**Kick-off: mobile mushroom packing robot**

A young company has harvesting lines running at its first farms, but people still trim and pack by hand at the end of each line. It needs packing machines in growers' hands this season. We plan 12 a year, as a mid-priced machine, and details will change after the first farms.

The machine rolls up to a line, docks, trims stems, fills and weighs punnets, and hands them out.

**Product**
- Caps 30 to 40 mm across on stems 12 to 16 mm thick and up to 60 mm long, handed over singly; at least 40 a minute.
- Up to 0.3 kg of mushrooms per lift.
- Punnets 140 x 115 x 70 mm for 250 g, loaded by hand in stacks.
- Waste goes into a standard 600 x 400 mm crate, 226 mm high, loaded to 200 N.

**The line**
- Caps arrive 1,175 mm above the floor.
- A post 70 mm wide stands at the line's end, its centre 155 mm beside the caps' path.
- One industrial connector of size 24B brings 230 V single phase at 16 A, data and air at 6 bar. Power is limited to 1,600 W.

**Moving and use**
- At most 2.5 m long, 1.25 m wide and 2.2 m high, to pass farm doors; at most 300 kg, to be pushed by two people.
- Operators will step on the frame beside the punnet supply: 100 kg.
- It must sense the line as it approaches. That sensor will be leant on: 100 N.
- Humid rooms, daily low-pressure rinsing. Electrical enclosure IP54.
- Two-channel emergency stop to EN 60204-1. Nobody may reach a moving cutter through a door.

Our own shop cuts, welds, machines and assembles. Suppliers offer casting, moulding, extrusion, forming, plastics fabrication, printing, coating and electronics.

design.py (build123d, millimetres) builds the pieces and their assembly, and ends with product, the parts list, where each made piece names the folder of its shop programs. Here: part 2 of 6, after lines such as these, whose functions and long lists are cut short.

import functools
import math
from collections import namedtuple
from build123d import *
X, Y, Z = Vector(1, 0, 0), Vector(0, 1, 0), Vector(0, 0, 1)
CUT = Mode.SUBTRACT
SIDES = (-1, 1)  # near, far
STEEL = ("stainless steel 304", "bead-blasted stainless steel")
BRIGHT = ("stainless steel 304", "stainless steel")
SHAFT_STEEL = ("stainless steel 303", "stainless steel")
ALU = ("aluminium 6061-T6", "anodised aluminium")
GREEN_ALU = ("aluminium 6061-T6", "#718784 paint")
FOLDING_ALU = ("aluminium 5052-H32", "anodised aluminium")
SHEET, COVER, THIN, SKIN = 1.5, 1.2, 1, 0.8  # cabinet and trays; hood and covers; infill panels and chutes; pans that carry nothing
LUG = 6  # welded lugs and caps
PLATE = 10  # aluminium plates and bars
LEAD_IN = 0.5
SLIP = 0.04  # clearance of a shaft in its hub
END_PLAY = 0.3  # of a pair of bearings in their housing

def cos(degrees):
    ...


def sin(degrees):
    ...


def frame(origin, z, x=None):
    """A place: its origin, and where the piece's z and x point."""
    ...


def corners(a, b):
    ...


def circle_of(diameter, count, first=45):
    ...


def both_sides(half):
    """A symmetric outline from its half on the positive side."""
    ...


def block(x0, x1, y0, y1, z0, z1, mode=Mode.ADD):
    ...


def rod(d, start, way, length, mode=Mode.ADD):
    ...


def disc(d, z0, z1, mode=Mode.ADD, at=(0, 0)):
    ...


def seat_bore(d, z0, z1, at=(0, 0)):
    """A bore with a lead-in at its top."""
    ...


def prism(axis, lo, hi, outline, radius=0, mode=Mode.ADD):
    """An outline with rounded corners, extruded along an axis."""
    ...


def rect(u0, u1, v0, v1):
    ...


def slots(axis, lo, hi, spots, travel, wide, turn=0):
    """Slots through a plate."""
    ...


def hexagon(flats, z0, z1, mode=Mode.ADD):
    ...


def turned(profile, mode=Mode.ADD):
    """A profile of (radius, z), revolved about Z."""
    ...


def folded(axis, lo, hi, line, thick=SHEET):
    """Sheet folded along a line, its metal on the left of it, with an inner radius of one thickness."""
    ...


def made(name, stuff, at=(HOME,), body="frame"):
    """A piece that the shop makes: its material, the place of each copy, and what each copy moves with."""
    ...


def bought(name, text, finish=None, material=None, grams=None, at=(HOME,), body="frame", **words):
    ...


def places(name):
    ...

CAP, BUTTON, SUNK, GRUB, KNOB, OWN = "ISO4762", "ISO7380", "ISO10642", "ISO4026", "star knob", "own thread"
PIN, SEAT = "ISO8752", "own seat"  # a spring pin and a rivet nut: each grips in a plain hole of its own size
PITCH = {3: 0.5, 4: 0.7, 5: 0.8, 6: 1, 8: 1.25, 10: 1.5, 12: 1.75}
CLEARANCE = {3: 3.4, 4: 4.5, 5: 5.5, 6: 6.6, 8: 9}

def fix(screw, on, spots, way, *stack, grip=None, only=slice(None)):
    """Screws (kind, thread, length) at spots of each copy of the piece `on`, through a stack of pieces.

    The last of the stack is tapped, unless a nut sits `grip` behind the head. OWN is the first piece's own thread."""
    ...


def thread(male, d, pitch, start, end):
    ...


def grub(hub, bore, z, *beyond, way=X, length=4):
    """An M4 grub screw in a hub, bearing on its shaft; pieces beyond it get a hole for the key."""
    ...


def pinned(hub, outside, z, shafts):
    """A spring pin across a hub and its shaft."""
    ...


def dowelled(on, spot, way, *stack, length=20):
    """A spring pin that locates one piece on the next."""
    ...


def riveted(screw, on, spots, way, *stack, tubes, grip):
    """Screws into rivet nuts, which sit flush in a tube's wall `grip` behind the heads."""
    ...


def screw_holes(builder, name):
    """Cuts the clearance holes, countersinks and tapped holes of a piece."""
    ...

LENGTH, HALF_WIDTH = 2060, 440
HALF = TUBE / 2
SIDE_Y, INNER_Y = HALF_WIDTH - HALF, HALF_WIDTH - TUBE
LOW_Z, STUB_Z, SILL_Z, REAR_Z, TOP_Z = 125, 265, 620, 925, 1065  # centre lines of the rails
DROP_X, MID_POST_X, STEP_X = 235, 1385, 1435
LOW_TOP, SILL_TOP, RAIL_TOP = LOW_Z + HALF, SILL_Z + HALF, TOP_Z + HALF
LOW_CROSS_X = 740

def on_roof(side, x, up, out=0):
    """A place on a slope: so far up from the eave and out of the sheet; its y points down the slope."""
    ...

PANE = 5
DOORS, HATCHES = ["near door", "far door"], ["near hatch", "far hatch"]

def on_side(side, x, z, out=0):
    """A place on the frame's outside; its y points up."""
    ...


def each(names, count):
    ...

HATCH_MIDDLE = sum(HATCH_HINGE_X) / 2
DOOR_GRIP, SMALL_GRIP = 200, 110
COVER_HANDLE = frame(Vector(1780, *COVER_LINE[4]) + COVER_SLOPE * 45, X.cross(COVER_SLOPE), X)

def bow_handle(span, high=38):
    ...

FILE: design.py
def make_door_handle():
    with BuildPart() as p:
        bow_handle(DOOR_GRIP)
        screw_holes(p, "Door handle")
    return p.part


bought("Small handle", "bow handle, holes 110 apart, M5", "#c4c4c2 plastic", "PA6-GF30", 60, [*[on_roof(s, HATCH_MIDDLE - 30, 62, PANE) for s in SIDES], COVER_HANDLE], [*HATCHES, "frame"])


def make_small_handle():
    with BuildPart() as p:
        bow_handle(SMALL_GRIP)
        screw_holes(p, "Small handle")
    return p.part


fix((BUTTON, 5, 12), "Door handle", [(s * DOOR_GRIP / 2, 0, -PANE) for s in SIDES], Z, "Side door", "Door handle")
fix((BUTTON, 5, 12), "Small handle", [(s * SMALL_GRIP / 2, 0, -PANE) for s in SIDES], Z, "Hatch", "Small handle", only=slice(2))
fix((BUTTON, 5, 10), "Small handle", [(s * SMALL_GRIP / 2, 0, -COVER) for s in SIDES], Z, "Rear lid", "Small handle", only=slice(2, 3))

# Guard locks: a spring holds the bolt in the tongue, and power draws it once the blades stand still; the bolts are inside
LOCK_HIGH, TARGET_T, TONGUE = 34, 8, (16, 3, 14)  # the tongue: wide, thick, long
DOOR_LOCKS = [(s, x, z) for s in SIDES for x, z in ((640, TOP_Z - HALF), (1612, REAR_Z - HALF))]  # one beside each handle
HATCH_LOCK_X, HATCH_TONGUE_UP, TONGUE_PLAY, HATCH_LOCK = 850, 56, 2.5, (84, 54, 19)
bought("Door lock", "guard lock 24 V 1000 N, spring locked, power to unlock, two channels, IP67", "#d9c896 plastic", "PA6-GF30", 180, [Pos(x, s * SIDE_Y, z) * Rot(0, 0, 90 - 90 * s) for s, x, z in DOOR_LOCKS])


def make_door_lock():
    with BuildPart() as p:
        a, b, face = TONGUE[0] / 2 - 2, TONGUE[1] / 2 + TONGUE_PLAY, HALF - TARGET_T
        prism("z", -LOCK_HIGH, 0, rect(-20, 20, -face, face), 3)
        block(-a - 3, a + 3, face - 11, face, -19 - b, -19 + b, CUT)
        screw_holes(p, "Door lock")
    return p.part


bought("Lock plate", "coded tongue for the door's guard lock", "stainless steel", "stainless steel 304", 40, [on_side(s, x, z - 19) for s, x, z in DOOR_LOCKS], each(DOORS, 2))


def make_lock_plate():
    with BuildPart() as p:
        prism("z", -TARGET_T, 0, rect(-19, 19, -12, 12), 3)
        block(2 - TONGUE[0] / 2, TONGUE[0] / 2 - 2, -TONGUE[1] / 2, TONGUE[1] / 2, -TARGET_T - 10, -TARGET_T)
        screw_holes(p, "Lock plate")
    return p.part


bought("Hatch lock", "flat guard lock 24 V 500 N, spring locked, power to unlock, two channels, IP67", "#c9c21e plastic", "PBT-GF30", 150, [on_roof(s, HATCH_LOCK_X, HATCH_TONGUE_UP, -COVER) for s in SIDES])


def make_hatch_lock():
    with BuildPart() as p:
        (long, wide, deep), a, b = HATCH_LOCK, TONGUE[0] / 2 + TONGUE_PLAY, TONGUE[1] / 2 + TONGUE_PLAY
        prism("z", -deep, 0, rect(-long / 2, long / 2, -8, wide - 8), 3)
        block(-long, long, -8, 11, -6, 0, CUT)
        block(-a, a, -b, b, -TONGUE[2] - 2, 0, CUT)
        screw_holes(p, "Hatch lock")
    return p.part


bought("Hatch actuator", "coded tongue for the hatch's guard lock", "stainless steel", "stainless steel 304", 25, [on_roof(s, HATCH_LOCK_X, HATCH_TONGUE_UP) for s in SIDES], HATCHES)


def make_hatch_actuator():
    with BuildPart() as p:
        prism("z", -6, 0, rect(-18, 18, -10, 8), 3)
        block(-TONGUE[0] / 2, TONGUE[0] / 2, -TONGUE[1] / 2, TONGUE[1] / 2, -TONGUE[2] - 2, 0)
        screw_holes(p, "Hatch actuator")
    return p.part


riveted((CAP, 5, 45), "Door lock", [(s * 11, 0, -LOCK_HIGH) for s in SIDES], Z, "Door lock", tubes=("Top rail", "Rear rail"), grip=LOCK_HIGH)
for pane, target in (("Side door", "Lock plate"), ("Hatch", "Hatch actuator")):
    fix((BUTTON, 4, 10), target, [(s * 13, 0, PANE) for s in SIDES], -Z, pane, target)
fix((BUTTON, 4, 8), "Hatch lock", [(s * 30, 36, COVER) for s in SIDES], -Z, "Hood", "Hatch lock")


# ---------------------------------------------------------------- Cabinet

CAB_X, CAB_Y, CAB_Z, CAB_LIP = (230, 925), (80, 345), (LOW_TOP, 590), 30
LID_X = DROP_X + HALF + 5
JAMB_X, JAMB_W, CAB_MIDDLE = (275, 905), 40, sum(CAB_Z) / 2
LID_SCREWS = [(JAMB_X[0] + 210 * k, z) for k in range(4) for z in (CAB_Z[0] + 12, CAB_Z[1] - 12)] + [(x, CAB_MIDDLE) for x in JAMB_X]
STANDOFF_HOLE, LID_STANDOFF, GASKET_W, GASKET_T = 7.1, 4.2, 10, 4  # the standoffs stop the lid where the gasket is squeezed by a third
LID_Y = CAB_Y[1] - SHEET + LID_STANDOFF
CAB_FRONT = CAB_X[0] - SHEET
FAN_AT, PLUG_AT, ENTRY_AT, OUTLET_AT, PIN_AT = (254, 510), (284, 303), (146, 424), (146, 258), (112, 524)
GLAND_AT, GLAND_SIZE, GLAND_PLAY = (730, 290), (170, 50), 1


def on_cabinet(spot):
    """A place on the cabinet's front; its x points up."""
    return frame((CAB_FRONT, *spot), -X, Z)


made("Cabinet shell", STEEL)


def make_cabinet_shell():
    with BuildPart() as p:
        (near, far), (low, high) = CAB_Y, CAB_Z
        folded("x", *CAB_X, [(far, high - CAB_LIP), (far, high), (near, high), (near, low), (far, low), (far, low + CAB_LIP)])
        block(CAB_X[0], CAB_X[0] + SHEET, far - 3 * SHEET, far, low, high, CUT)  # clears the front's bend; the weld closes it
        (x, y), (a, b) = GLAND_AT, (size + GLAND_PLAY for size in GLAND_SIZE)
        prism("z", high - SHEET, high, rect(x - a / 2, x + a / 2, y - b / 2, y + b / 2), 5, CUT)
        screw_holes(p, "Cabinet shell")
    return p.part


made("Cabinet front", STEEL)


def make_cabinet_front():
    with BuildPart() as p:
        folded("z", *CAB_Z, [(LID_X - 1, CAB_Y[1] + SHEET), (CAB_FRONT, CAB_Y[1] + SHEET), (CAB_FRONT, CAB_Y[0])])
        for (y, z), a, b in ((FAN_AT, 46, 46), (PLUG_AT, 18, 54), (ENTRY_AT, 23, 42), (OUTLET_AT, 23, 58)):
            prism("x", CAB_FRONT, CAB_X[0], rect(y - a, y + a, z - b, z + b), 3, CUT)
        screw_holes(p, "Cabinet front")
    return p.part


made("Cabinet back", STEEL, [Pos(CAB_X[1], 0, 0)])


def make_cabinet_back():
    with BuildPart() as p:
        prism("x", 0, THIN, rect(*CAB_Y, *CAB_Z), 3)
    return p.part


made("Lid jamb", STEEL, [Pos(x, CAB_Y[1], CAB_MIDDLE) for x in JAMB_X])


def make_lid_jamb():
    with BuildPart() as p:
        half = CAB_Z[1] - CAB_LIP - CAB_MIDDLE
        block(-JAMB_W / 2, JAMB_W / 2, -SHEET, 0, -half, half)
        screw_holes(p, "Lid jamb")
    return p.part


bought("Lid gasket", "self-adhesive gasket 10 x 4, closed-cell EPDM foam", "black rubber", "foam", None, [Pos(sum(JAMB_X) / 2, CAB_Y[1], CAB_MIDDLE)])


def make_lid_gasket():
    with BuildPart() as p:
        a, b = (JAMB_X[1] - JAMB_X[0] - JAMB_W) / 2 + 1, CAB_Z[1] - CAB_LIP - CAB_MIDDLE
        prism("y", 0, GASKET_T, rect(-a - GASKET_W, a + GASKET_W, -b - GASKET_W, b + GASKET_W), 5)
        block(-a, a, 0, GASKET_T, -b, b, CUT)
    return p.part


made("Cabinet lid", STEEL, [Pos(0, LID_Y, 0)])


def make_cabinet_lid():
    with BuildPart() as p:
        prism("y", 0, COVER, rect(LID_X, CAB_X[1], CAB_Z[0] + 1, CAB_Z[1]), 3)
        screw_holes(p, "Cabinet lid")
    return p.part


bought("Lid standoff", "closed-end knurled rivet nut M5 with a spacer flange of 2.7", "stainless steel", "stainless steel 304", None, [frame((x, LID_Y, z), -Y) for x, z in LID_SCREWS], threads=[thread(False, 5, PITCH[5], Z * 0, Z * 8)])


def make_lid_standoff():
    with BuildPart() as p:
        r, flange = STANDOFF_HOLE / 2, LID_STANDOFF - SHEET
        turned([(2.5, 0), (5, 0), (5, flange), (r, flange), (r, 10), (0, 10), (0, 8), (2.5, 8)])
    return p.part


made("Pin backing", STEEL, [Pos(CAB_X[0], 0, 0)])


def make_pin_backing():
    with BuildPart() as p:
        prism("x", 0, LUG, rect(CAB_Y[0] + SHEET, PIN_AT[0] + 22, PIN_AT[1] - 22, CAB_Z[1] - SHEET), 3)
        screw_holes(p, "Pin backing")
    return p.part


made("Cabinet strut", STEEL, [Pos(243, CAB_Y[0], 180) * Rot(0, -41, 0)])


def make_cabinet_strut():
    with BuildPart() as p:
        prism("y", -3, 0, rect(0, 120, -9, 9), 4)
    return p.part


made("Dock pin", SHAFT_STEEL, [on_cabinet(PIN_AT)])


def make_dock_pin():
    with BuildPart() as p:
        turned(DOCK_PIN)
        screw_holes(p, "Dock pin")
    return p.part


DOCK_PIN = [(0, 0), (7.5, 0), (8, LEAD_IN), (8, 78), (4, 90), (0, 90)]
bought("Filter fan", "filter fan 24 V 4 W, 92 cut-out, IP55", "#262626 plastic", "ABS", 300, [on_cabinet(FAN_AT)])


def make_filter_fan():
    with BuildPart() as p:
        prism("z", 0, 8, rect(-63, 63, -63, 63), 3)
        block(-45, 45, -45, 45, -35, 0)
        with Locations((0, 0, 8)), GridLocations(11, 0, 9, 1):
            Box(5, 100, 6, mode=CUT)
        screw_holes(p, "Filter fan")
    return p.part


bought("Supply socket", "multipole bulkhead housing 24B with pin insert, 230 V 16 A, data and air", "#7f949b paint", "aluminium A380", 420, [on_cabinet(PLUG_AT)])


def make_supply_socket():
    with BuildPart() as p:
        prism("z", 0, 8, rect(-72, 72, -26, 26), 4)
        prism("z", 8, 32, rect(-60, 60, -22, 22), 6)
        prism("z", 12, 32, rect(-55, 55, -17, 17), 3, CUT)
        block(-50, 50, -13, 13, -20, 18)
        with Locations((0, 0, 23)), GridLocations(8, 12, 12, 2):
            Cylinder(1.25, 10)
        for s in SIDES:
            block(s * 62, s * 66, -27, 27, 14, 36)
            block(s * 50, s * 66, -27, -21, 14, 20)
            block(s * 50, s * 66, 21, 27, 14, 20)
        screw_holes(p, "Supply socket")
    return p.part


bought("Socket plate", "panel with ten M12 sockets for the line's signals", "#1f1f1f plastic", "PA6-GF30", 200, [on_cabinet(ENTRY_AT)])


def make_socket_plate():
    with BuildPart() as p:
        prism("z", 0, 8, rect(-60, 60, -32, 32), 4)
        with Locations((0, 0, 8)), GridLocations(21, 26, 5, 2):
            Cylinder(8, 10)
            Cylinder(5.5, 10, mode=CUT)
        screw_holes(p, "Socket plate")
    return p.part


bought("Outlet filter", "outlet filter with louvre, IP55", "#4a4a4a plastic", "ABS", 150, [on_cabinet(OUTLET_AT)])


def make_outlet_filter():
    with BuildPart() as p:
        prism("z", 0, 10, rect(-77, 77, -32, 32), 5)
        block(36, 62, -20, 20, 3, 10, CUT)
        with Locations((-18, 0, 10)), GridLocations(10, 0, 9, 1):
            Box(4, 46, 5, mode=CUT)
        screw_holes(p, "Outlet filter")
    return p.part


STOP_BUTTONS = [frame((380, CAB_Y[0], 266), -Y), frame((LENGTH + THIN, -150, 1250), X)]
bought("Stop button", "emergency stop 22 mm, two breaking contacts", "#c4161c plastic", "PA6", 80, STOP_BUTTONS)


def make_stop_button():
    with BuildPart() as p:
        turned([(0, -40), (10, -40), (10, -16), (11, -16), (11, 2), (14, 2), (14, 14), (18, 16), (18, 24), (10, 28), (0, 28)])
    return p.part


bought("Stop collar", "yellow collar for an emergency stop", "#e0d820 plastic", "PC", 6, STOP_BUTTONS)


def make_stop_collar():
    with BuildPart() as p:
        turned([(11.25, 0), (24, 0), (24, 2), (11.25, 2)])
    return p.part


for k, (wall, thick) in enumerate((("Cabinet shell", SHEET), ("Rear wall", THIN))):
    fix((OWN, 22, 18, 1.5), "Stop button", [(0, 0, 2)], -Z, "Stop button", wall, grip=2 + thick, only=slice(k, k + 1))
fix((SEAT, STANDOFF_HOLE, 4, 0), "Lid standoff", [(0, 0, LID_STANDOFF - SHEET)], Z, "Lid standoff", ("Cabinet shell", "Lid jamb"))
fix((BUTTON, 5, 8), "Cabinet lid", [(x, COVER, z) for x, z in LID_SCREWS], -Y, "Cabinet lid", "Lid standoff")
riveted((BUTTON, 5, 12), "Cabinet shell", [(x, y, LOW_TOP + SHEET) for x in (DROP_X + 10, LOW_CROSS_X) for y in (215, 322)], -Z, "Cabinet shell", tubes=("Dock tube", "Cabinet tube"), grip=SHEET)
fix((CAP, 6, 20), "Dock pin", [(0, 0, -SHEET - LUG)], Z, "Pin backing", "Cabinet front", "Dock pin")
# The 24B housing's holes lie on 130 x 32
for name, reach in (("Filter fan", (55, 55)), ("Supply socket", (65, 16)), ("Socket plate", (53, 25)), ("Outlet filter", (69, 24))):
    fix((BUTTON, 4, 6), name, [(u, v, -SHEET) for u, v in corners(*reach)], Z, "Cabinet front", name)


# ---------------------------------------------------------------- Bought drive parts that several axes share

BEARINGS = {"608": (8, 22, 7, 12.5), "6000": (10, 26, 8, 15.1), "6002": (15, 32, 9, 20.4)}  # bore, outside, width, inner ring's rim
EDGE, BEARING_STEEL = 0.3, ("stainless steel", "stainless steel 420")  # of a bearing's rings
T5, BELT_T, TOOTH = 5, 1.2, 1.6
RAIL_W, RAIL_HIGH, RAIL_PITCH, RAIL_SEAT = 15, 12.5, 60, 7.2  # profile rail EG15
BLOCK_L, BLOCK_W, BLOCK_HIGH, BLOCK_HOLES = 57, 34, 24, corners(13, 13)
CLAMP_FOOT, CLAMP_TOP, CLAMP_HEEL = 13, 5, 17
GEAR_SHAFT, GEAR_FLANGE, GEAR_PILOT, GEAR_HOLES = 14, 60, 50, circle_of(70, 4)
ROLLER_SHAFT, FLANGE_HOLE, FLANGE_SLOT, FLANGE_FOOT, FLANGE_LONG = 15, 33, 14, 6, 20
KEY = 5  # parallel key to DIN 6885, in the cross servo's shaft
WORM_LONG, WORM_HOLE, SLEEVE_D, SOCKET_HIGH = 62, 24, 24, 8
HUB_D, HUB_LONG = 28, 12
MOTOR_SHAFT, STEPPER_SHAFT, STEPPER_HOLES, STEPPER_PILOT = 8, 24, corners(23.57, 23.57), 38.1  # NEMA 23
DRUM_RIM, BELT_PLAY, CROWN = 1.5, 0.6, 0.4
FLAT_BELT_T, THIN_BELT = 2, 1.2


def sealed(size):
    return f"ball bearing {size}-2RS, stainless, food-grade grease"


def inner_ring(size):
    bore, _, width, rim = BEARINGS[size]
    turned([(bore / 2, EDGE), (bore / 2 + EDGE, 0), (rim / 2, 0), (rim / 2, width), (bore / 2 + EDGE, width), (bore / 2, width - EDGE)])


def outer_ring(size):
    _, outside, width, rim = BEARINGS[size]
    r = outside / 2
    turned([(rim / 2 + 0.3, 0), (r - EDGE, 0), (r, EDGE), (r, width - EDGE), (r - EDGE, width), (rim / 2 + 0.3, width)])


def socket(spot, way):
    """A keyed M12 socket with its lead's plug in it."""
    rod(12, spot, way, 3)
    rod(14, Vector(spot) + way * 3, way, SOCKET_HIGH - 3)


def motor_nose(shaft, pilot):
    """A motor's face is z = 0 and its shaft points up; this adds the pilot and the room of the rotor."""
    disc(pilot, 0, 2)
    disc(shaft + 0.1, -8, 2, CUT)
    disc(shaft + 12.2, -30.05, -7.95, CUT)


def rotor(shaft, length):
    r = shaft / 2
    turned([(0, -30), (r + 6, -30), (r + 6, -8), (r, -8), (r, length - LEAD_IN), (r - LEAD_IN, length), (0, length)])
    if shaft == GEAR_SHAFT:
        block(-KEY / 2, KEY / 2, 0, r + 2, length - 18, length - 2)


def motor_body(size, z0, z1):
    a = size / 2
    prism("z", z0, z1, [(a, 3 - a), (a, a - 3), (a - 3, a), (3 - a, a), (-a, a - 3), (-a, 3 - a), (3 - a, -a), (a - 3, -a)])


def geared_servo(length, plug):
    motor_body(GEAR_FLANGE, -18, 0)
    disc(GEAR_FLANGE - 2, -58, -18)
    motor_body(GEAR_FLANGE, 22 - length, -58)
    disc(54, -length, 22 - length)
    block(plug * 26, plug * 42, -12, 12, 24 - length, 48 - length)
    motor_nose(GEAR_SHAFT, GEAR_PILOT - 0.05)


def tip_radius(teeth):
    return round(teeth * T5 / math.tau - 0.42, 2)


def toothed_pulley(teeth, belt, bore, hub=None, flange=2.5):
    """A T5 pulley; it stands on z = 0 and its belt begins 2 higher. A hub on top takes a spring pin."""
    r, step = tip_radius(teeth), 360 / teeth
    flanks = [(r, -0.5), (r - TOOTH, -0.36), (r - TOOTH, -0.14), (r, 0), (r, 0.25)]
    prism("z", 1, belt + 3, [(q * cos((k + a) * step), q * sin((k + a) * step)) for k in range(teeth) for q, a in flanks])
    disc(2 * (r + flange), 0, 1)
    disc(2 * (r + flange), belt + 3, belt + 4)
    if hub:
        disc(hub, belt + 4, belt + 4 + HUB_LONG)
    disc(bore, 0, belt + 4 + HUB_LONG, CUT)
    if bore == GEAR_SHAFT:
        block(-KEY / 2 - 0.01, KEY / 2 + 0.01, 0, bore / 2 + 2.3, 0, belt + 4, CUT)


def endless(wheels, width, thick=BELT_T):
    """A belt round wheels (x, y, radius) that are listed anticlockwise; it stands on z = 0. A wheel on its back has a negative radius."""
    with BuildSketch() as band:
        for grow, mode in ((thick, Mode.ADD), (0, CUT)):
            runs = []
            for (x0, y0, r0), (x1, y1, r1) in zip(wheels, wheels[1:] + wheels[:1]):
                out = math.degrees(math.atan2(y1 - y0, x1 - x0) - math.acos((r0 - r1) / math.hypot(x1 - x0, y1 - y0)))
                runs.append([(x + (r + grow) * cos(out), y + (r + grow) * sin(out)) for x, y, r in ((x0, y0, r0), (x1, y1, r1))])
            with BuildLine():
                for run, after in zip(runs, runs[1:] + runs[:1]):
                    TangentArc(run[1], after[0], tangent=Line(*run) % 1)
            make_face(mode=mode)
    extrude(band.sketch, width, dir=Z)


def two_wheel_belt(distance, radius, width, thick=BELT_T):
    endless([(0, 0, radius), (distance, 0, radius)], width, thick)


def rail_holes(length):
    count = int((length - 20) // RAIL_PITCH) + 1
    return [(length / 2 + (k - (count - 1) / 2) * RAIL_PITCH, 0, RAIL_SEAT) for k in range(count)]


def rail_section(play):
    w, high = RAIL_W / 2 + play, RAIL_HIGH + play
    return both_sides([(w, 0), (w, 6), (w - 2, 7.5), (w - 2, 9), (w, 10.5), (w, high)])


def profile_rail(length):
    prism("x", 0, length, rail_section(0))
    for spot in rail_holes(length):
        rod(7.5, spot, Z, RAIL_HIGH, CUT)


def rail_block():
    block(-20, 20, -BLOCK_W / 2, BLOCK_W / 2, 4.5, BLOCK_HIGH)
    block(-BLOCK_L / 2, BLOCK_L / 2, 0.5 - BLOCK_W / 2, BLOCK_W / 2 - 0.5, 5, BLOCK_HIGH - 1)
    prism("x", -BLOCK_L, BLOCK_L, rail_section(0.04), mode=CUT)


def idler_stud():
    turned([(0, -9), (4, -9), (4, 0), (7, 0), (7, 0.95), (5, 0.95), (5, 21.05), (8, 21.05), (8, 25), (0, 25)])
    hexagon(5, 21.5, 25, CUT)


def roller_stud(d, start, long, thread=PLATE):
    """The axle of a belt roller that hangs on one side; its thread points down from z = 0."""
    r, end = d / 2, start + long
    turned([(0, -thread), (r, -thread), (r, 0), (r + 3, 0), (r + 3, start - 0.05), (r + 1, start - 0.05), (r + 1, end - 4.95), (r + 3, end - 4.95), (r + 3, end), (0, end)])
    hexagon(5, end - 3.5, end, CUT)


def roller(d, r, long, flange, high=DRUM_RIM):
    bore, recess, rim = d / 2 + 1.03, d / 2 + 3.2, r + high
    turned([(bore, 0), (rim, 0), (rim, flange), (r, flange), (r, long - flange), (rim, long - flange), (rim, long), (recess, long), (recess, long - 5), (bore, long - 5)])


def worm_gearmotor():
    """Its face is z = 0, about the hollow shaft; the motor lies along +X."""
    prism("z", 0, 50, rect(-32, 32, -30, 30), 6)
    rod(48, (30, 0, 26), X, 100)
    rod(36, (130, 0, 26), X, 14)
    socket((144, 0, 26), X)
    disc(SLEEVE_D + 0.1, 0, 50, CUT)
    disc(34.2, 19.95, 40.05, CUT)


def stepper():
    motor_body(57, -56, 0)
    motor_body(46, -76, -56)
    motor_nose(MOTOR_SHAFT, STEPPER_PILOT)


def hollow_shaft(long=WORM_LONG):
    r, rim = ROLLER_SHAFT / 2, SLEEVE_D / 2
    turned([(r, 1), (rim, 1), (rim, 20), (17, 20), (17, 40), (rim, 40), (rim, long), (r, long)])


def flanged_drum(r, belt, flange, hub, hub_long):
    """The profile of a drum for a flat belt, with a low flange on each side and a hub for its spring pin."""
    bore, rim, long = ROLLER_SHAFT / 2, r + DRUM_RIM, belt + BELT_PLAY + 2 * flange
    end = long + hub_long
    track = [(rim, flange), (r, flange), (r, long - flange), (rim, long - flange)]
    return [(bore, LEAD_IN), (bore + LEAD_IN, 0), (rim - LEAD_IN, 0), (rim, LEAD_IN), *track, (rim, long - LEAD_IN), (rim - LEAD_IN, long), (hub, long), (hub, end - 1), (hub - 1, end), (bore + LEAD_IN, end), (bore, end - LEAD_IN)]


def crowned_drum(r, long, hub_long=0):
    """The profile of a drum whose crown keeps a flat belt in the middle."""
    bore, low, end, hub = ROLLER_SHAFT / 2, r - CROWN, long + hub_long, HUB_D / 2
    face = [(low - LEAD_IN, 0), (low, LEAD_IN), (r, long / 4), (r, 3 * long / 4), (low, long - LEAD_IN), (low - LEAD_IN, long)]
    return [(bore, LEAD_IN), (bore + LEAD_IN, 0), *face, *([(hub, long), (hub, end - 1), (hub - 1, end)] if hub_long else []), (bore + LEAD_IN, end), (bore, end - LEAD_IN)]


def plain_shaft(length):
    r = (ROLLER_SHAFT - SLIP) / 2
    return [(0, 0), (r - LEAD_IN, 0), (r, LEAD_IN), (r, length - LEAD_IN), (r - LEAD_IN, length), (0, length)]


# ---------------------------------------------------------------- Gantry: long slide A3
# One shaft drives a belt at each end of the bridge. The side plates are tooling plate, with the lower edge and the rail's groove milled in one setting.
# The near plate is levelled on its shims and tightened; the far one is run in by the bridge, in the lugs' slots, to 0.05.

SIDE_PLATE_X, SIDE_PLATE_Y, SIDE_PLATE_Z = (335, 1437), 365, (RAIL_TOP - LUG, 1220)
PLATE_LUG_X, SHIM_T, LUG_SLOT, WASHER_T = (420, 870, 1330), 2, 6, 1.6
LONG_RAIL_X, LONG_RAIL, LONG_RAIL_Z = 500, 850, 1125
GROOVE = (LONG_RAIL_X - 9, LONG_RAIL_X + LONG_RAIL + 9, LONG_RAIL_Z - RAIL_W / 2, LONG_RAIL_Z + RAIL_W / 2 + 0.5)  # the rail lies against its lower wall
GROOVE_DEEP, MILLED_R = 1, 6
LONG_TEETH, LONG_BELT_X, LONG_BELT_Z, WIDE_BELT = 30, (503, 1378), 1180, 16
LONG_RANGE, CROSS_RANGE, LIFT_RANGE = (-400, 100), (-145, 200), (-260, 0)
BRIDGE_X, COLUMN_Y = 1129, 15  # the lift plate's face and middle
BRIDGE, COLUMN = Pos(BRIDGE_X, 0, 0), Pos(BRIDGE_X, COLUMN_Y, 0)
BLOCK_Y = SIDE_PLATE_Y + GROOVE_DEEP - BLOCK_HIGH
BEAM_HALF, BEAM_U, BEAM_Z = BLOCK_Y - PLATE, (PLATE + BLOCK_HIGH, PLATE + BLOCK_HIGH + 20), (1170, 1230)
BEAM_MIDDLE, BEAM_LEVEL = sum(BEAM_U) / 2, sum(BEAM_Z) / 2
LONG_BLOCK_U, LONG_CARRIAGE_U, LONG_BUFFER_Z = (-10, 70), (-44, 104), 1103
LONG_RUN_Z = LONG_BELT_Z - tip_radius(LONG_TEETH) - BELT_T / 2
LONG_MOTOR_BLOCK, GEAR_LONG = 40, 64
LONG_GUIDE = "profile rail EG15 x 850 with two blocks, stainless, food-grade solid lubricant"
LONG_SERVO = "geared servo motor 400 W 48 V, 6 N m out of its 5:1 bevel gear, hollow shaft 15, with absolute encoder, flange 60, IP65"  # 1.27 N m at the rotor
LONG_IDLER = "idler pulley T5, 30 teeth, on sealed bearings with M8 stud"
LONG_SHAFT = plain_shaft(2 * (SIDE_PLATE_Y + PLATE + FLANGE_LONG))


def on_side_plate(side, x, z, out=0):
    """A place on a side plate's inner face; its x points to the rear."""
    return frame((x, side * (SIDE_PLATE_Y - out), z), Y * -side, X)


def on_long_drive(side, out):
    return on_side_plate(side, LONG_BELT_X[1], LONG_BELT_Z, out)


def side_plate(side):
    (front, rear), (low, high), notch = SIDE_PLATE_X, SIDE_PLATE_Z, (STEP_X - HALF - 1, RAIL_TOP + 14)
    prism("y", -PLATE / 2, PLATE / 2, [(front, low), (notch[0], low), notch, (rear, notch[1]), (rear, high), (front, high)], MILLED_R)
    prism("y", *sorted(side * y for y in (-PLATE / 2, GROOVE_DEEP - PLATE / 2)), rect(*GROOVE), MILLED_R, CUT)
    rod(ROLLER_SHAFT + 2, (LONG_BELT_X[1], -PLATE, LONG_BELT_Z), Y, 2 * PLATE, CUT)


PLATE_LUGS = [Pos(x, s * (SIDE_PLATE_Y + PLATE / 2), SIDE_PLATE_Z[0] - SHIM_T) * Rot(0, 0, 90 - 90 * s) for s in SIDES for x in PLATE_LUG_X]
made("Side plate lug", STEEL, PLATE_LUGS)


def make_side_plate_lug():
    with BuildPart() as p:
        root = INNER_Y - SIDE_PLATE_Y - PLATE / 2
        prism("z", -LUG, 0, both_sides([(25, root), (25, -6), (15, -16)]))
        slots("z", -LUG, 0, [(0, 0)], LUG_SLOT, CLEARANCE[6] + 0.4, 90)
    return p.part


bought("Shim", "peel shim 30 x 16 x 2 in layers of 0.05, stainless", "stainless steel", "stainless steel 304", None, PLATE_LUGS)


def make_shim():
    with BuildPart() as p:
        block(-15, 15, -8, 8, 0, SHIM_T)
        screw_holes(p, "Shim")
    return p.part


bought("Lug washer", "wide washer ISO 7093 for M6", "stainless steel", "stainless steel 304", None, [place * Pos(0, 0, -LUG) for place in PLATE_LUGS])


def make_lug_washer():
    with BuildPart() as p:
        turned(rect(3.2, 9, -WASHER_T, 0))
    return p.part


made("Near side plate", GREEN_ALU, [Pos(0, -SIDE_PLATE_Y - PLATE / 2, 0)])


def make_near_side_plate():
    with BuildPart() as p:
        side_plate(-1)
        for start, end in ((360, 475), (531, 780), (800, 1050), (1070, 1320)):
            prism("y", -PLATE, PLATE, rect(start, end, LONG_RAIL_Z + 28, SIDE_PLATE_Z[1] - 16), 12, CUT)
        screw_holes(p, "Near side plate")
    return p.part


made("Far side plate", GREEN_ALU, [Pos(0, SIDE_PLATE_Y + PLATE / 2, 0)])


def make_far_side_plate():
    with BuildPart() as p:
        side_plate(1)
        screw_holes(p, "Far side plate")
    return p.part


HOOD_CABLE, HOOD_CABLE_X = 6, (-5, 5)
made("Cable clamp", ALU, [on_side_plate(1, 408, 1186)])


def make_cable_clamp():
    """Holds the hood's two cables against the far side plate."""
    with BuildPart() as p:
        block(-24, 24, -20, 20, 0, PLATE)
        r = HOOD_CABLE / 2
        for x in HOOD_CABLE_X:
            rod(HOOD_CABLE, (x, -20, r), Y, 40, CUT)
            block(x - r, x + r, -20, 20, 0, r, CUT)
        screw_holes(p, "Cable clamp")
    return p.part


SIDE_PLATES = ("Near side plate", "Far side plate")
bought("Long rail", LONG_GUIDE, "stainless steel", "stainless steel 420", 1060, [on_side_plate(s, LONG_RAIL_X, LONG_RAIL_Z, -GROOVE_DEEP) for s in SIDES])


def make_long_rail():
    with BuildPart() as p:
        profile_rail(LONG_RAIL)
        screw_holes(p, "Long rail")
    return p.part


bought("Long block", LONG_GUIDE, "stainless steel", "stainless steel 420", 150, [on_side_plate(s, BRIDGE_X + u, LONG_RAIL_Z, -GROOVE_DEEP) for s in SIDES for u in LONG_BLOCK_U], "bridge")


def make_long_block():
    with BuildPart() as p:
        rail_block()
        screw_holes(p, "Long block")
    return p.part


made("Long carriage", ALU, [BRIDGE * Pos(0, s * (BEAM_HALF + PLATE / 2), 0) for s in SIDES], "bridge")


def make_long_carriage():
    with BuildPart() as p:
        (front, rear), low, step, back = LONG_CARRIAGE_U, LONG_BUFFER_Z - 8, LONG_RUN_Z - CLAMP_FOOT, BEAM_MIDDLE + 20
        stem = [(back, step), (back, BEAM_Z[1]), (-1, BEAM_Z[1]), (-1, BEAM_LEVEL - 16), (BEAM_MIDDLE - 20, BEAM_LEVEL - 30), (BEAM_MIDDLE - 20, step)]
        prism("y", -PLATE / 2, PLATE / 2, [(front, low), (rear, low), (rear, step), *stem, (front, step)], 4)
        screw_holes(p, "Long carriage")
    return p.part


made("Long motor plate", ALU, [on_long_drive(-1, LONG_MOTOR_BLOCK)])


def make_long_motor_plate():
    with BuildPart() as p:
        prism("z", 0, PLATE, rect(-34, 58, -34, 34), 4)
        seat_bore(GEAR_PILOT, 0, PLATE)
        screw_holes(p, "Long motor plate")
    return p.part


made("Long motor block", ALU, [on_long_drive(-1, 0)])


def make_long_motor_block():
    with BuildPart() as p:
        block(33, 58, -30, 30, 0, LONG_MOTOR_BLOCK)
        screw_holes(p, "Long motor block")
    return p.part


bought("Long motor", LONG_SERVO, "black paint", "aluminium A380", 2200, [on_long_drive(-1, LONG_MOTOR_BLOCK + PLATE)])


def make_long_motor():
    """The gear's face is z = 0, about its hollow shaft; the motor hangs below it."""
    with BuildPart() as p:
        a = GEAR_FLANGE / 2
        motor_body(GEAR_FLANGE, 0, GEAR_LONG)
        disc(GEAR_PILOT - 0.05, -2, 0)
        prism("y", a - 1, 138, rect(1 - a, a - 1, 3, GEAR_LONG - 3), 4)
        rod(54, (0, 138, GEAR_LONG / 2), Y, 20)
        socket((0, 146, 6), -Z)
        disc(SLEEVE_D + 0.1, -2, GEAR_LONG, CUT)
        disc(34.2, 19.95, 40.05, CUT)
        screw_holes(p, "Long motor")
    return p.part


bought("Long rotor", LONG_SERVO, "stainless steel", "stainless steel 303", 190, places("Long motor"), "long drive")


def make_long_rotor():
    with BuildPart() as p:
        hollow_shaft(GEAR_LONG + HUB_LONG)
        screw_holes(p, "Long rotor")
    return p.part


made("Long shaft", SHAFT_STEEL, [on_long_drive(-1, -PLATE - FLANGE_LONG)], "long drive")


def make_long_shaft():
    with BuildPart() as p:
        turned(LONG_SHAFT)
        screw_holes(p, "Long shaft")
    return p.part


bought("Long pulley", "toothed pulley T5, 30 teeth, bore 15, with hub", "aluminium", "aluminium 6061-T6", 98, [on_long_drive(s, 1) for s in SIDES], "long drive")


def make_long_pulley():
    with BuildPart() as p:
        toothed_pulley(LONG_TEETH, WIDE_BELT, ROLLER_SHAFT, HUB_D)
        screw_holes(p, "Long pulley")
    return p.part


bought("Long idler stud", LONG_IDLER, "stainless steel", "stainless steel 304", 30, [on_side_plate(s, LONG_BELT_X[0], LONG_BELT_Z) for s in SIDES])


def make_long_idler_stud():
    with BuildPart() as p:
        idler_stud()
    return p.part


bought("Long idler", LONG_IDLER, "aluminium", "aluminium 6061-T6", 90, [on_side_plate(s, LONG_BELT_X[0], LONG_BELT_Z, 1) for s in SIDES], ["near long idler", "far long idler"])


def make_long_idler():
    with BuildPart() as p:
        toothed_pulley(LONG_TEETH, WIDE_BELT, 10.06)
    return p.part


bought("Long belt", "open toothed belt T5 x 16, steel cord", "#39423f plastic", "TPU", 75, [on_side_plate(s, LONG_BELT_X[0], LONG_BELT_Z, 3) for s in SIDES])  # 250 N of pretension each


def make_long_belt():
    with BuildPart() as p:
        two_wheel_belt(LONG_BELT_X[1] - LONG_BELT_X[0], tip_radius(LONG_TEETH), WIDE_BELT)
    return p.part


fix((CAP, 6, 25), "Lug washer", [(0, 0, -WASHER_T)], Z, "Lug washer", "Side plate lug", "Shim", SIDE_PLATES)
fix((BUTTON, 5, 16), "Cable clamp", [(u, v, PLATE) for u, v in corners(16, 12)], -Z, "Cable clamp", "Far side plate")
fix((CAP, 4, 16), "Long rail", rail_holes(LONG_RAIL), -Z, "Long rail", SIDE_PLATES)
fix((CAP, 4, 16), "Long block", [(u, v, BLOCK_HIGH + PLATE) for u, v in BLOCK_HOLES], -Z, "Long carriage", "Long block")
fix((BUTTON, 5, 20), "Long motor plate", [(u, v, 0) for u, v in GEAR_HOLES], Z, "Long motor plate", "Long motor")
fix((CAP, 6, 60), "Long motor plate", [(46, s * 18, PLATE) for s in SIDES], -Z, "Long motor plate", "Long motor block", "Near side plate")
fix((OWN, 8, 9), "Long idler stud", [(0, 0, 0)], -Z, "Long idler stud", SIDE_PLATES)
pinned("Long pulley", HUB_D, WIDE_BELT + 4 + HUB_LONG / 2, "Long shaft")
pinned("Long rotor", SLEEVE_D, GEAR_LONG + HUB_LONG / 2, "Long shaft")


# ---------------------------------------------------------------- Gantry: cross slide A4

CROSS_RAIL_Y, CROSS_RAIL, CROSS_BLOCK_Y, WING = -212, 510, 40, 90
CROSS_TEETH, CROSS_BELT_Y, BELT_ARM = 20, (-290, 262), 50
CROSS_RUN_U = PLATE + BELT_ARM + CLAMP_FOOT
CROSS_BELT_U = CROSS_RUN_U + BELT_T / 2 + tip_radius(CROSS_TEETH)
CROSS_BELT_Z = BEAM_Z[1] + PLATE + 3 + WIDE_BELT / 2
CROSS_IDLE, CROSS_DRIVE = (BRIDGE * Pos(CROSS_BELT_U, y, BEAM_Z[1]) for y in CROSS_BELT_Y)
CROSS_GUIDE = "profile rail EG15 x 510 with two blocks, stainless, food-grade solid lubricant"
CROSS_SERVO = "geared servo motor 200 W 48 V, 3.05 N m out of its 5:1 planetary gear, with absolute encoder, flange 60, IP65"  # 0.64 N m at the rotor
CROSS_IDLER = "idler pulley T5, 20 teeth, on sealed bearings with M8 stud"
BUFFER, OVERTRAVEL, STOP_BLOCK, STOP_AXIS = 25, 2, (40, 25, 43), 29


def on_beam(y):
    return BRIDGE * frame((BEAM_U[0], y, BEAM_LEVEL), -X, Y)


made("Cross beam", ALU, [BRIDGE], "bridge")


def make_cross_beam():
    """Its ends are milled square and to length."""
    with BuildPart() as p:
        block(*BEAM_U, -BEAM_HALF, BEAM_HALF, *BEAM_Z)
        screw_holes(p, "Cross beam")
    return p.part


bought("Cross rail", CROSS_GUIDE, "stainless steel", "stainless steel 420", 650, [on_beam(CROSS_RAIL_Y)], "bridge")


def make_cross_rail():
    with BuildPart() as p:
        profile_rail(CROSS_RAIL)
        screw_holes(p, "Cross rail")
    return p.part


bought("Cross block", CROSS_GUIDE, "stainless steel", "stainless steel 420", 150, [on_beam(COLUMN_Y + s * CROSS_BLOCK_Y) for s in SIDES], "column")


def make_cross_block():
    with BuildPart() as p:
        rail_block()
        screw_holes(p, "Cross block")
    return p.part


made("Cross motor plate", ALU, [CROSS_DRIVE], "bridge")


def make_cross_motor_plate():
    with BuildPart() as p:
        prism("z", 0, PLATE, rect(BEAM_U[0] - CROSS_BELT_U, 34, -50, 50), 4)
        seat_bore(GEAR_PILOT, 0, PLATE)
        screw_holes(p, "Cross motor plate")
    return p.part


made("Cross idler plate", ALU, [CROSS_IDLE], "bridge")


def make_cross_idler_plate():
    with BuildPart() as p:
        front, back = (u - CROSS_BELT_U for u in BEAM_U)
        prism("z", 0, PLATE, [(front, -20), (15, -20), (15, 14), (back, 70), (front, 70)], 4)
        screw_holes(p, "Cross idler plate")
    return p.part


bought("Cross motor", CROSS_SERVO, "black paint", "aluminium A380", 1450, [CROSS_DRIVE], "bridge")


def make_cross_motor():
    with BuildPart() as p:
        geared_servo(160, 1)
        screw_holes(p, "Cross motor")
    return p.part


bought("Cross rotor", CROSS_SERVO, "stainless steel", "stainless steel 303", 140, [CROSS_DRIVE], "cross drive")


def make_cross_rotor():
    with BuildPart() as p:
        rotor(GEAR_SHAFT, 31)
    return p.part


bought("Cross pulley", "toothed pulley T5, 20 teeth, bore 14 with keyway", "aluminium", "aluminium 6061-T6", 32, [CROSS_DRIVE * Pos(0, 0, PLATE + 1)], "cross drive")


def make_cross_pulley():
    with BuildPart() as p:
        toothed_pulley(CROSS_TEETH, WIDE_BELT, GEAR_SHAFT)
        screw_holes(p, "Cross pulley")
    return p.part


bought("Cross idler stud", CROSS_IDLER, "stainless steel", "stainless steel 304", 30, [CROSS_IDLE * Pos(0, 0, PLATE)], "bridge")


def make_cross_idler_stud():
    with BuildPart() as p:
        idler_stud()
    return p.part


bought("Cross idler", CROSS_IDLER, "aluminium", "aluminium 6061-T6", 40, [CROSS_IDLE * Pos(0, 0, PLATE + 1)], "cross idler")


def make_cross_idler():
    with BuildPart() as p:
        toothed_pulley(CROSS_TEETH, WIDE_BELT, 10.06)
    return p.part


bought("Cross belt", "open toothed belt T5 x 16, steel cord", "#39423f plastic", "TPU", 50, [CROSS_IDLE * Pos(0, 0, PLATE + 3) * Rot(0, 0, 90)], "bridge")


def make_cross_belt():
    with BuildPart() as p:
        two_wheel_belt(CROSS_BELT_Y[1] - CROSS_BELT_Y[0], tip_radius(CROSS_TEETH), WIDE_BELT)
    return p.part


BELT_CLAMPS = [BRIDGE * Pos(LONG_BLOCK_U[0], s * (BEAM_HALF + PLATE / 2 + CLAMP_HEEL), LONG_RUN_Z) * Rot(0, 0, 90 - 90 * s) for s in SIDES] + [COLUMN * frame((CROSS_RUN_U, 0, CROSS_BELT_Z), X, Y * -1)]
bought("Belt clamp", "clamp for both ends of a T5 x 16 belt, with a tension screw and 8 of take-up", "aluminium", "aluminium 6061-T6", 60, BELT_CLAMPS, ["bridge", "bridge", "column"])


def make_belt_clamp():
    with BuildPart() as p:
        block(-20, 20, -CLAMP_HEEL - 9, WIDE_BELT / 2, -CLAMP_FOOT, CLAMP_TOP)
        block(-20, 20, -9, 9, -BELT_T / 2 - 0.02, BELT_T / 2 + 0.02, CUT)
        rod(7, (20, 0, -7), X, 4)
        screw_holes(p, "Belt clamp")
    return p.part


made("Belt arm", ALU, [COLUMN * Pos(PLATE, 0, CROSS_BELT_Z + CLAMP_HEEL)], "column")


def make_belt_arm():
    with BuildPart() as p:
        block(0, BELT_ARM, -30, 30, -10, 10)
        screw_holes(p, "Belt arm")
    return p.part


LONG_STOP_X = [BRIDGE_X + u + end + s * (OVERTRAVEL + BUFFER) for s, u, end in zip(SIDES, LONG_CARRIAGE_U, LONG_RANGE)]
STOP_BLOCKS = [on_side_plate(s, x, LONG_BUFFER_Z) * Rot(0, 0, turn) for s in SIDES for x, turn in zip(LONG_STOP_X, (180, 0))]
STOP_BLOCKS += [on_beam(COLUMN_Y + CROSS_RANGE[0] - WING - OVERTRAVEL - BUFFER) * Rot(0, 0, 180)]
made("Stop block", ALU, STOP_BLOCKS, 4 * ["frame"] + ["bridge"])

def make_stop_block():
    with BuildPart() as p:
        block(0, STOP_BLOCK[0], -STOP_BLOCK[1] / 2, STOP_BLOCK[1] / 2, 0, STOP_BLOCK[2])
        screw_holes(p, "Stop block")
    return p.part


BUFFERS = [place * frame((0, 0, STOP_AXIS), -X) for place in STOP_BLOCKS] + [BRIDGE * frame((PLATE / 2, BEAM_HALF, BEAM_LEVEL), -Y)]
bought("Buffer", "polyurethane buffer 25 x 25 with M6 stud, 8 J in 12 of stroke", "black rubber", "rubber NBR", 20, BUFFERS, 4 * ["frame"] + 2 * ["bridge"])


def make_buffer():
    with BuildPart() as p:
        turned([(0, -9), (3, -9), (3, 0), (BUFFER / 2, 0), (BUFFER / 2, BUFFER - 2), (BUFFER / 2 - 2, BUFFER), (0, BUFFER)])
    return p.part


GUTTER_Y = (CROSS_RAIL_Y - 10, CROSS_RAIL_Y + CROSS_RAIL - 8)
made("Rail gutter", FOLDING_ALU, [BRIDGE * Pos(0, 0, BEAM_Z[0])], "bridge")


def make_rail_gutter():
    with BuildPart() as p:
        folded("y", *GUTTER_Y, [(BEAM_U[1], 0), (PLATE + 3, 0), (PLATE + 3, 9)], THIN)
        screw_holes(p, "Rail gutter")
    return p.part


fix((OWN, 6, 9), "Buffer", [(0, 0, 0)], -Z, "Buffer", ("Stop block", "Long carriage"))
for length, wall, stack, only in ((25, PLATE, SIDE_PLATES, slice(4)), (35, BEAM_U[1] - BEAM_U[0], "Cross beam", slice(4, 5))):
    fix((CAP, 6, length), "Stop block", [(x, 0, -wall) for x in (10, 30)], Z, stack, "Stop block", only=only)
fix((BUTTON, 4, 8), "Rail gutter", [(BEAM_MIDDLE, y, -THIN) for y in (-170, -20, 130, 270)], Z, "Rail gutter", "Cross beam")
for s in SIDES:
    fix((CAP, 6, 25), "Cross beam", [(BEAM_MIDDLE, s * BLOCK_Y, BEAM_LEVEL + z) for z in (-15, 15)], Y * -s, "Long carriage", "Cross beam")
    dowelled("Cross beam", (BEAM_MIDDLE, s * BLOCK_Y, BEAM_LEVEL), Y * -s, "Long carriage", "Cross beam")
fix((CAP, 4, 16), "Cross rail", rail_holes(CROSS_RAIL), -Z, "Cross rail", "Cross beam")
fix((CAP, 4, 16), "Cross block", [(u, v, BLOCK_HIGH + PLATE) for u, v in BLOCK_HOLES], -Z, "Lift plate", "Cross block")
fix((SUNK, 5, 16), "Cross motor plate", [(u, v, PLATE) for u, v in GEAR_HOLES], -Z, "Cross motor plate", "Cross motor")
for name, spots in (("Cross motor plate", (-40, 38)), ("Cross idler plate", (-10, 60))):
    fix((CAP, 6, 20), name, [(BEAM_MIDDLE - CROSS_BELT_U, y, PLATE) for y in spots], -Z, name, "Cross beam")
fix((OWN, 8, 9), "Cross idler stud", [(0, 0, 0)], -Z, "Cross idler stud", "Cross idler plate")
fix((CAP, 4, 25), "Belt clamp", [(s * 5, -CLAMP_HEEL, CLAMP_TOP) for s in SIDES], -Z, "Belt clamp", ("Long carriage", "Belt arm"))
fix((CAP, 5, 20), "Belt arm", [(-PLATE, s * 23, 0) for s in SIDES], X, "Lift plate", "Belt arm")
grub("Cross pulley", GEAR_SHAFT, 10)


# ---------------------------------------------------------------- Gantry: lift A5 and the suction head

LIFT_Z, LIFT_HALF, CAP_HALF, LIFT_BLOCK_Z, FOOT_T = (995, 1330), 22, 17, 1293, 12
SCREW_U, SCREW_D, SCREW_LEAD, NUT_D, NUT_HOLES = -58, 12, 10, 24, circle_of(32, 4)
LIFT_TEETH, NARROW_BELT, LIFT_CENTRES = 16, 10, 52.5
LIFT_PILOT, LIFT_HOLES, LIFT_SHAFT = 30, circle_of(46, 4), 8  # flange 40
LIFT_PULLEY_Z = LIFT_Z[0] - FOOT_T - NARROW_BELT - 6
RETAINER, RETAINER_SCREW, NIP = (28, 46, 2), 17, 0.2  # the fixed bearing stands so much proud of the foot, and its retainer clamps it
END_NUT, END_PITCH, END_D = (13, 6.8), 1, 6  # the nut to ISO 8673: across flats, high; the pulley's seat behind its thread
LIFT_TAKE_UP, LIFT_SLOT_W, LIFT_BUFFER = 4, 5, 14  # the motor slides in slots to tension the belt
LIFT_SLOTS = [(u - LIFT_CENTRES, v) for u, v in LIFT_HOLES]
FOOT_U, LIFT_TRAY = (-LIFT_CENTRES - 36, PLATE - SCREW_U), (27, LIFT_PULLEY_Z - 4)  # the tray: half its width, its floor
CARRIAGE_U = (-BLOCK_HIGH - PLATE, -BLOCK_HIGH)
BRACKET_T, NUT_FLANGE = 12, 10
CAP_PITCH = 40  # the infeed sets the caps at the cups' pitch; three fill the length of a punnet
HEAD_Y, HEAD_HALF, HEAD_Z, CUP_U, CUP_HIGH = -90, 18, (1210, 1230), [-55 - k * CAP_PITCH for k in range(3)], 35
G_EIGHTH = (9.728, 6, 0.907)  # G1/8: thread, length, pitch
SPINDLE = COLUMN * Pos(SCREW_U, 0, 0)
LIFT_DRIVE = COLUMN * Pos(SCREW_U - LIFT_CENTRES, 0, 0)
LIFT_GUIDE = "profile rail EG15 x 335 with one block, stainless, food-grade solid lubricant"
LIFT_SERVO = "servo motor 100 W 48 V 0.32 N m with absolute encoder and 0.32 N m spring brake, flange 40, IP65"
BALL_SCREW = "ball screw 12 x 10, stainless, with a flanged nut that has wipers and food-grade solid lubricant, ends machined"
_, SEAT_608, WIDE_608, RIM_608 = BEARINGS["608"]
SCREW_SEAT_Z = LIFT_Z[0] + NIP
FIXED_BEARING_Z, END_THREAD_Z = SCREW_SEAT_Z - WIDE_608, LIFT_PULLEY_Z + NARROW_BELT + 4


def on_lift_plate(z):
    return COLUMN * frame((0, 0, z), -X, Z)


made("Lift plate", ALU, [COLUMN], "column")


def make_lift_plate():
    """Its outline is milled, so that foot and cap stand square."""
    with BuildPart() as p:
        cheek = CROSS_BELT_Z + CLAMP_HEEL + 10
        wing = [(CROSS_BLOCK_Y + 22, BEAM_LEVEL - 22), (WING, BEAM_LEVEL - 16), (WING, BEAM_LEVEL + 16), (CROSS_BLOCK_Y + 22, BEAM_LEVEL + 22)]
        prism("x", 0, PLATE, both_sides([(LIFT_HALF, LIFT_Z[0]), (LIFT_HALF, BEAM_LEVEL - 40), *wing, (31, BEAM_LEVEL + 40), (31, cheek), (CAP_HALF + 2, LIFT_Z[1])]))
        inside = [(s * LIFT_HALF, BEAM_LEVEL - 40) for s in SIDES] + [(s * 31, BEAM_LEVEL + 40) for s in SIDES]
        fillet([p.edges().filter_by(Axis.X).sort_by_distance((PLATE / 2, *spot))[0] for spot in inside], MILLED_R)
        screw_holes(p, "Lift plate")
    return p.part


bought("Lift rail", LIFT_GUIDE, "stainless steel", "stainless steel 420", 415, [on_lift_plate(LIFT_Z[0])], "column")


def make_lift_rail():
    with BuildPart() as p:
        profile_rail(LIFT_Z[1] - LIFT_Z[0])
        screw_holes(p, "Lift rail")
    return p.part


bought("Lift block", LIFT_GUIDE, "stainless steel", "stainless steel 420", 150, [on_lift_plate(LIFT_BLOCK_Z)], "head")


def make_lift_block():
    with BuildPart() as p:
        rail_block()
        screw_holes(p, "Lift block")
    return p.part


made("Lift foot", ALU, [SPINDLE * Pos(0, 0, LIFT_Z[0] - FOOT_T)], "column")


def make_lift_foot():
    with BuildPart() as p:
        prism("z", 0, FOOT_T, rect(*FOOT_U, -LIFT_HALF - 2, LIFT_HALF + 2), 2)
        seat_bore(SEAT_608, FOOT_T - WIDE_608 + NIP, FOOT_T)  # the fixed end
        disc(SEAT_608 - 3, 0, FOOT_T, CUT)
        seat_bore(LIFT_PILOT + LIFT_TAKE_UP, 0, FOOT_T, (-LIFT_CENTRES, 0))
        slots("z", 0, FOOT_T, LIFT_SLOTS, LIFT_TAKE_UP, LIFT_SLOT_W)
        screw_holes(p, "Lift foot")
    return p.part


made("Lift retainer", BRIGHT, [SPINDLE * Pos(0, 0, SCREW_SEAT_Z)], "column")


def make_lift_retainer():
    """Holds the fixed bearing's outer ring down in the foot."""
    with BuildPart() as p:
        long, wide, thick = RETAINER
        prism("z", 0, thick, rect(-long / 2, long / 2, -wide / 2, wide / 2), 4)
        disc(SEAT_608 - 3, 0, thick, CUT)
        screw_holes(p, "Lift retainer")
    return p.part


made("Lift cap", ALU, [SPINDLE * Pos(0, 0, LIFT_Z[1] + PLATE) * Rot(180, 0, 0)], "column")


def make_lift_cap():
    with BuildPart() as p:
        prism("z", 0, PLATE, rect(-18, BEAM_U[1] + 4 - SCREW_U, -CAP_HALF, CAP_HALF), 3)
        seat_bore(SEAT_608, PLATE - WIDE_608 - 2 * END_PLAY, PLATE)  # the loose end
        disc(SEAT_608 - 4, 0, PLATE, CUT)
        screw_holes(p, "Lift cap")
    return p.part


bought("Lift buffer", "rubber buffer 14 x 14 with M5 stud", "black rubber", "rubber NBR", 5, [COLUMN * frame((CARRIAGE_U[0] + 1, 0, z), way) for z, way in zip(LIFT_Z, (Z, -Z))], "column")


def make_lift_buffer():
    with BuildPart() as p:
        turned([(0, -8), (2.5, -8), (2.5, 0), (LIFT_BUFFER / 2, 0), (LIFT_BUFFER / 2, LIFT_BUFFER), (0, LIFT_BUFFER)])
    return p.part


made("Lift tray", STEEL, [SPINDLE], "column")


def make_lift_tray():
    """Keeps what drips from screw, rail and belt out of the punnets."""
    with BuildPart() as p:
        (half, low), high = LIFT_TRAY, LIFT_Z[0] + 4
        folded("x", *FOOT_U, [(-half, high), (-half, low), (half, low), (half, high)], SKIN)
    return p.part


made("Lift tray end", STEEL, [SPINDLE * Pos(u, 0, 0) for u in (FOOT_U[0] - THIN, FOOT_U[1])], "column")


def make_lift_tray_end():
    with BuildPart() as p:
        half, low = LIFT_TRAY
        prism("x", 0, THIN, rect(-half, half, low, LIFT_Z[0] + 4), 1.5)
        screw_holes(p, "Lift tray end")
    return p.part


LIFT_BEARINGS = [SPINDLE * Pos(0, 0, z) for z in (FIXED_BEARING_Z, LIFT_Z[1])]
bought("Lift bearing outer", sealed("608"), *BEARING_STEEL, at=LIFT_BEARINGS, body="column")


def make_lift_bearing_outer():
    with BuildPart() as p:
        outer_ring("608")
    return p.part


bought("Lift bearing inner", sealed("608"), *BEARING_STEEL, at=LIFT_BEARINGS, body="lift screw")


def make_lift_bearing_inner():
    with BuildPart() as p:
        inner_ring("608")
    return p.part


bought("Ball screw", BALL_SCREW, *BEARING_STEEL, 280, [SPINDLE], "lift screw", threads=[thread(True, LIFT_SHAFT, END_PITCH, Z * END_THREAD_Z, Z * FIXED_BEARING_Z)])


def make_ball_screw():
    with BuildPart() as p:
        e, j, r, top = END_D / 2, LIFT_SHAFT / 2, SCREW_D / 2, LIFT_Z[1] + WIDE_608
        end = [(0, LIFT_PULLEY_Z), (e - LEAD_IN, LIFT_PULLEY_Z), (e, LIFT_PULLEY_Z + LEAD_IN), (e, END_THREAD_Z), (j - LEAD_IN, END_THREAD_Z), (j, END_THREAD_Z + LEAD_IN)]
        turned([*end, (j, SCREW_SEAT_Z), (r, SCREW_SEAT_Z), (r, LIFT_Z[1]), (j, LIFT_Z[1]), (j, top - LEAD_IN), (j - LEAD_IN, top), (0, top)])
    return p.part


bought("Lift lock nut", "hexagon nut ISO 8673 M8 x 1, with thread lock", "stainless steel", "stainless steel 304", None, [SPINDLE * frame((0, 0, FIXED_BEARING_Z), -Z)], "lift screw", threads=[thread(False, LIFT_SHAFT, END_PITCH, Z * 0, Z * END_NUT[1])])


def make_lift_lock_nut():
    """Clamps the fixed bearing's inner ring against the screw's shoulder."""
    with BuildPart() as p:
        flats, high = END_NUT
        hexagon(flats, LEAD_IN, high)
        disc(RIM_608 - LEAD_IN, 0, LEAD_IN)
        disc(LIFT_SHAFT, 0, high, CUT)
    return p.part


bought("Ball nut", BALL_SCREW, *BEARING_STEEL, 140, [SPINDLE * Pos(0, 0, LIFT_BLOCK_Z + BRACKET_T / 2)], "head")


def make_ball_nut():
    with BuildPart() as p:
        disc(42, 0, NUT_FLANGE)
        block(-15, 15, -25, 25, 0, NUT_FLANGE, Mode.INTERSECT)
        disc(NUT_D - SLIP, -30, 0)
        disc(SCREW_D + 0.06, -30, NUT_FLANGE, CUT)
        screw_holes(p, "Ball nut")
    return p.part


made("Lift carriage", ALU, [COLUMN], "head")


def make_lift_carriage():
    with BuildPart() as p:
        low, high, inner, outer = LIFT_BLOCK_Z - 21, LIFT_BLOCK_Z + 21, HEAD_Y + HEAD_HALF + 1, HEAD_Y - HEAD_HALF - 1
        prism("x", *CARRIAGE_U, [(29, high), (inner + 4, high), (outer, low), (outer, HEAD_Z[1]), (inner, HEAD_Z[1]), (inner, low - 16), (inner + 16, low), (29, low)])
        screw_holes(p, "Lift carriage")
    return p.part


made("Nut bracket", ALU, [SPINDLE * Pos(0, 0, LIFT_BLOCK_Z - BRACKET_T / 2)], "head")


def make_nut_bracket():
    with BuildPart() as p:
        prism("z", 0, BRACKET_T, rect(-20, CARRIAGE_U[0] - SCREW_U, -29, 29), 2)
        seat_bore(NUT_D, 0, BRACKET_T)
        screw_holes(p, "Nut bracket")
    return p.part


bought("Lift motor", LIFT_SERVO, "black paint", "aluminium A380", 620, [LIFT_DRIVE * frame((0, 0, LIFT_Z[0]), -Z, X)], "column")


def make_lift_motor():
    with BuildPart() as p:
        motor_body(42, -105, 0)
        disc(38, -125, -105)
        block(-33, -18, -9, 9, -102, -82)
        motor_nose(LIFT_SHAFT, LIFT_PILOT - 0.05)
        screw_holes(p, "Lift motor")
    return p.part


bought("Lift rotor", LIFT_SERVO, "stainless steel", "stainless steel 303", 70, places("Lift motor"), "lift drive")


def make_lift_rotor():
    with BuildPart() as p:
        rotor(LIFT_SHAFT, 26)
    return p.part


bought("Lift pulley", "toothed pulley T5, 16 teeth, bore 6", "aluminium", "aluminium 6061-T6", 16, [SPINDLE * Pos(0, 0, LIFT_PULLEY_Z)], "lift screw")


def make_lift_pulley():
    with BuildPart() as p:
        toothed_pulley(LIFT_TEETH, NARROW_BELT, END_D)
        screw_holes(p, "Lift pulley")
    return p.part


bought("Lift motor pulley", "toothed pulley T5, 16 teeth, bore 8, without flanges", "aluminium", "aluminium 6061-T6", 14, [LIFT_DRIVE * Pos(0, 0, LIFT_PULLEY_Z)], "lift drive")


def make_lift_motor_pulley():
    """The belt slides onto it from below."""
    with BuildPart() as p:
        toothed_pulley(LIFT_TEETH, NARROW_BELT, LIFT_SHAFT, flange=-TOOTH - 0.2)
        screw_holes(p, "Lift motor pulley")
    return p.part
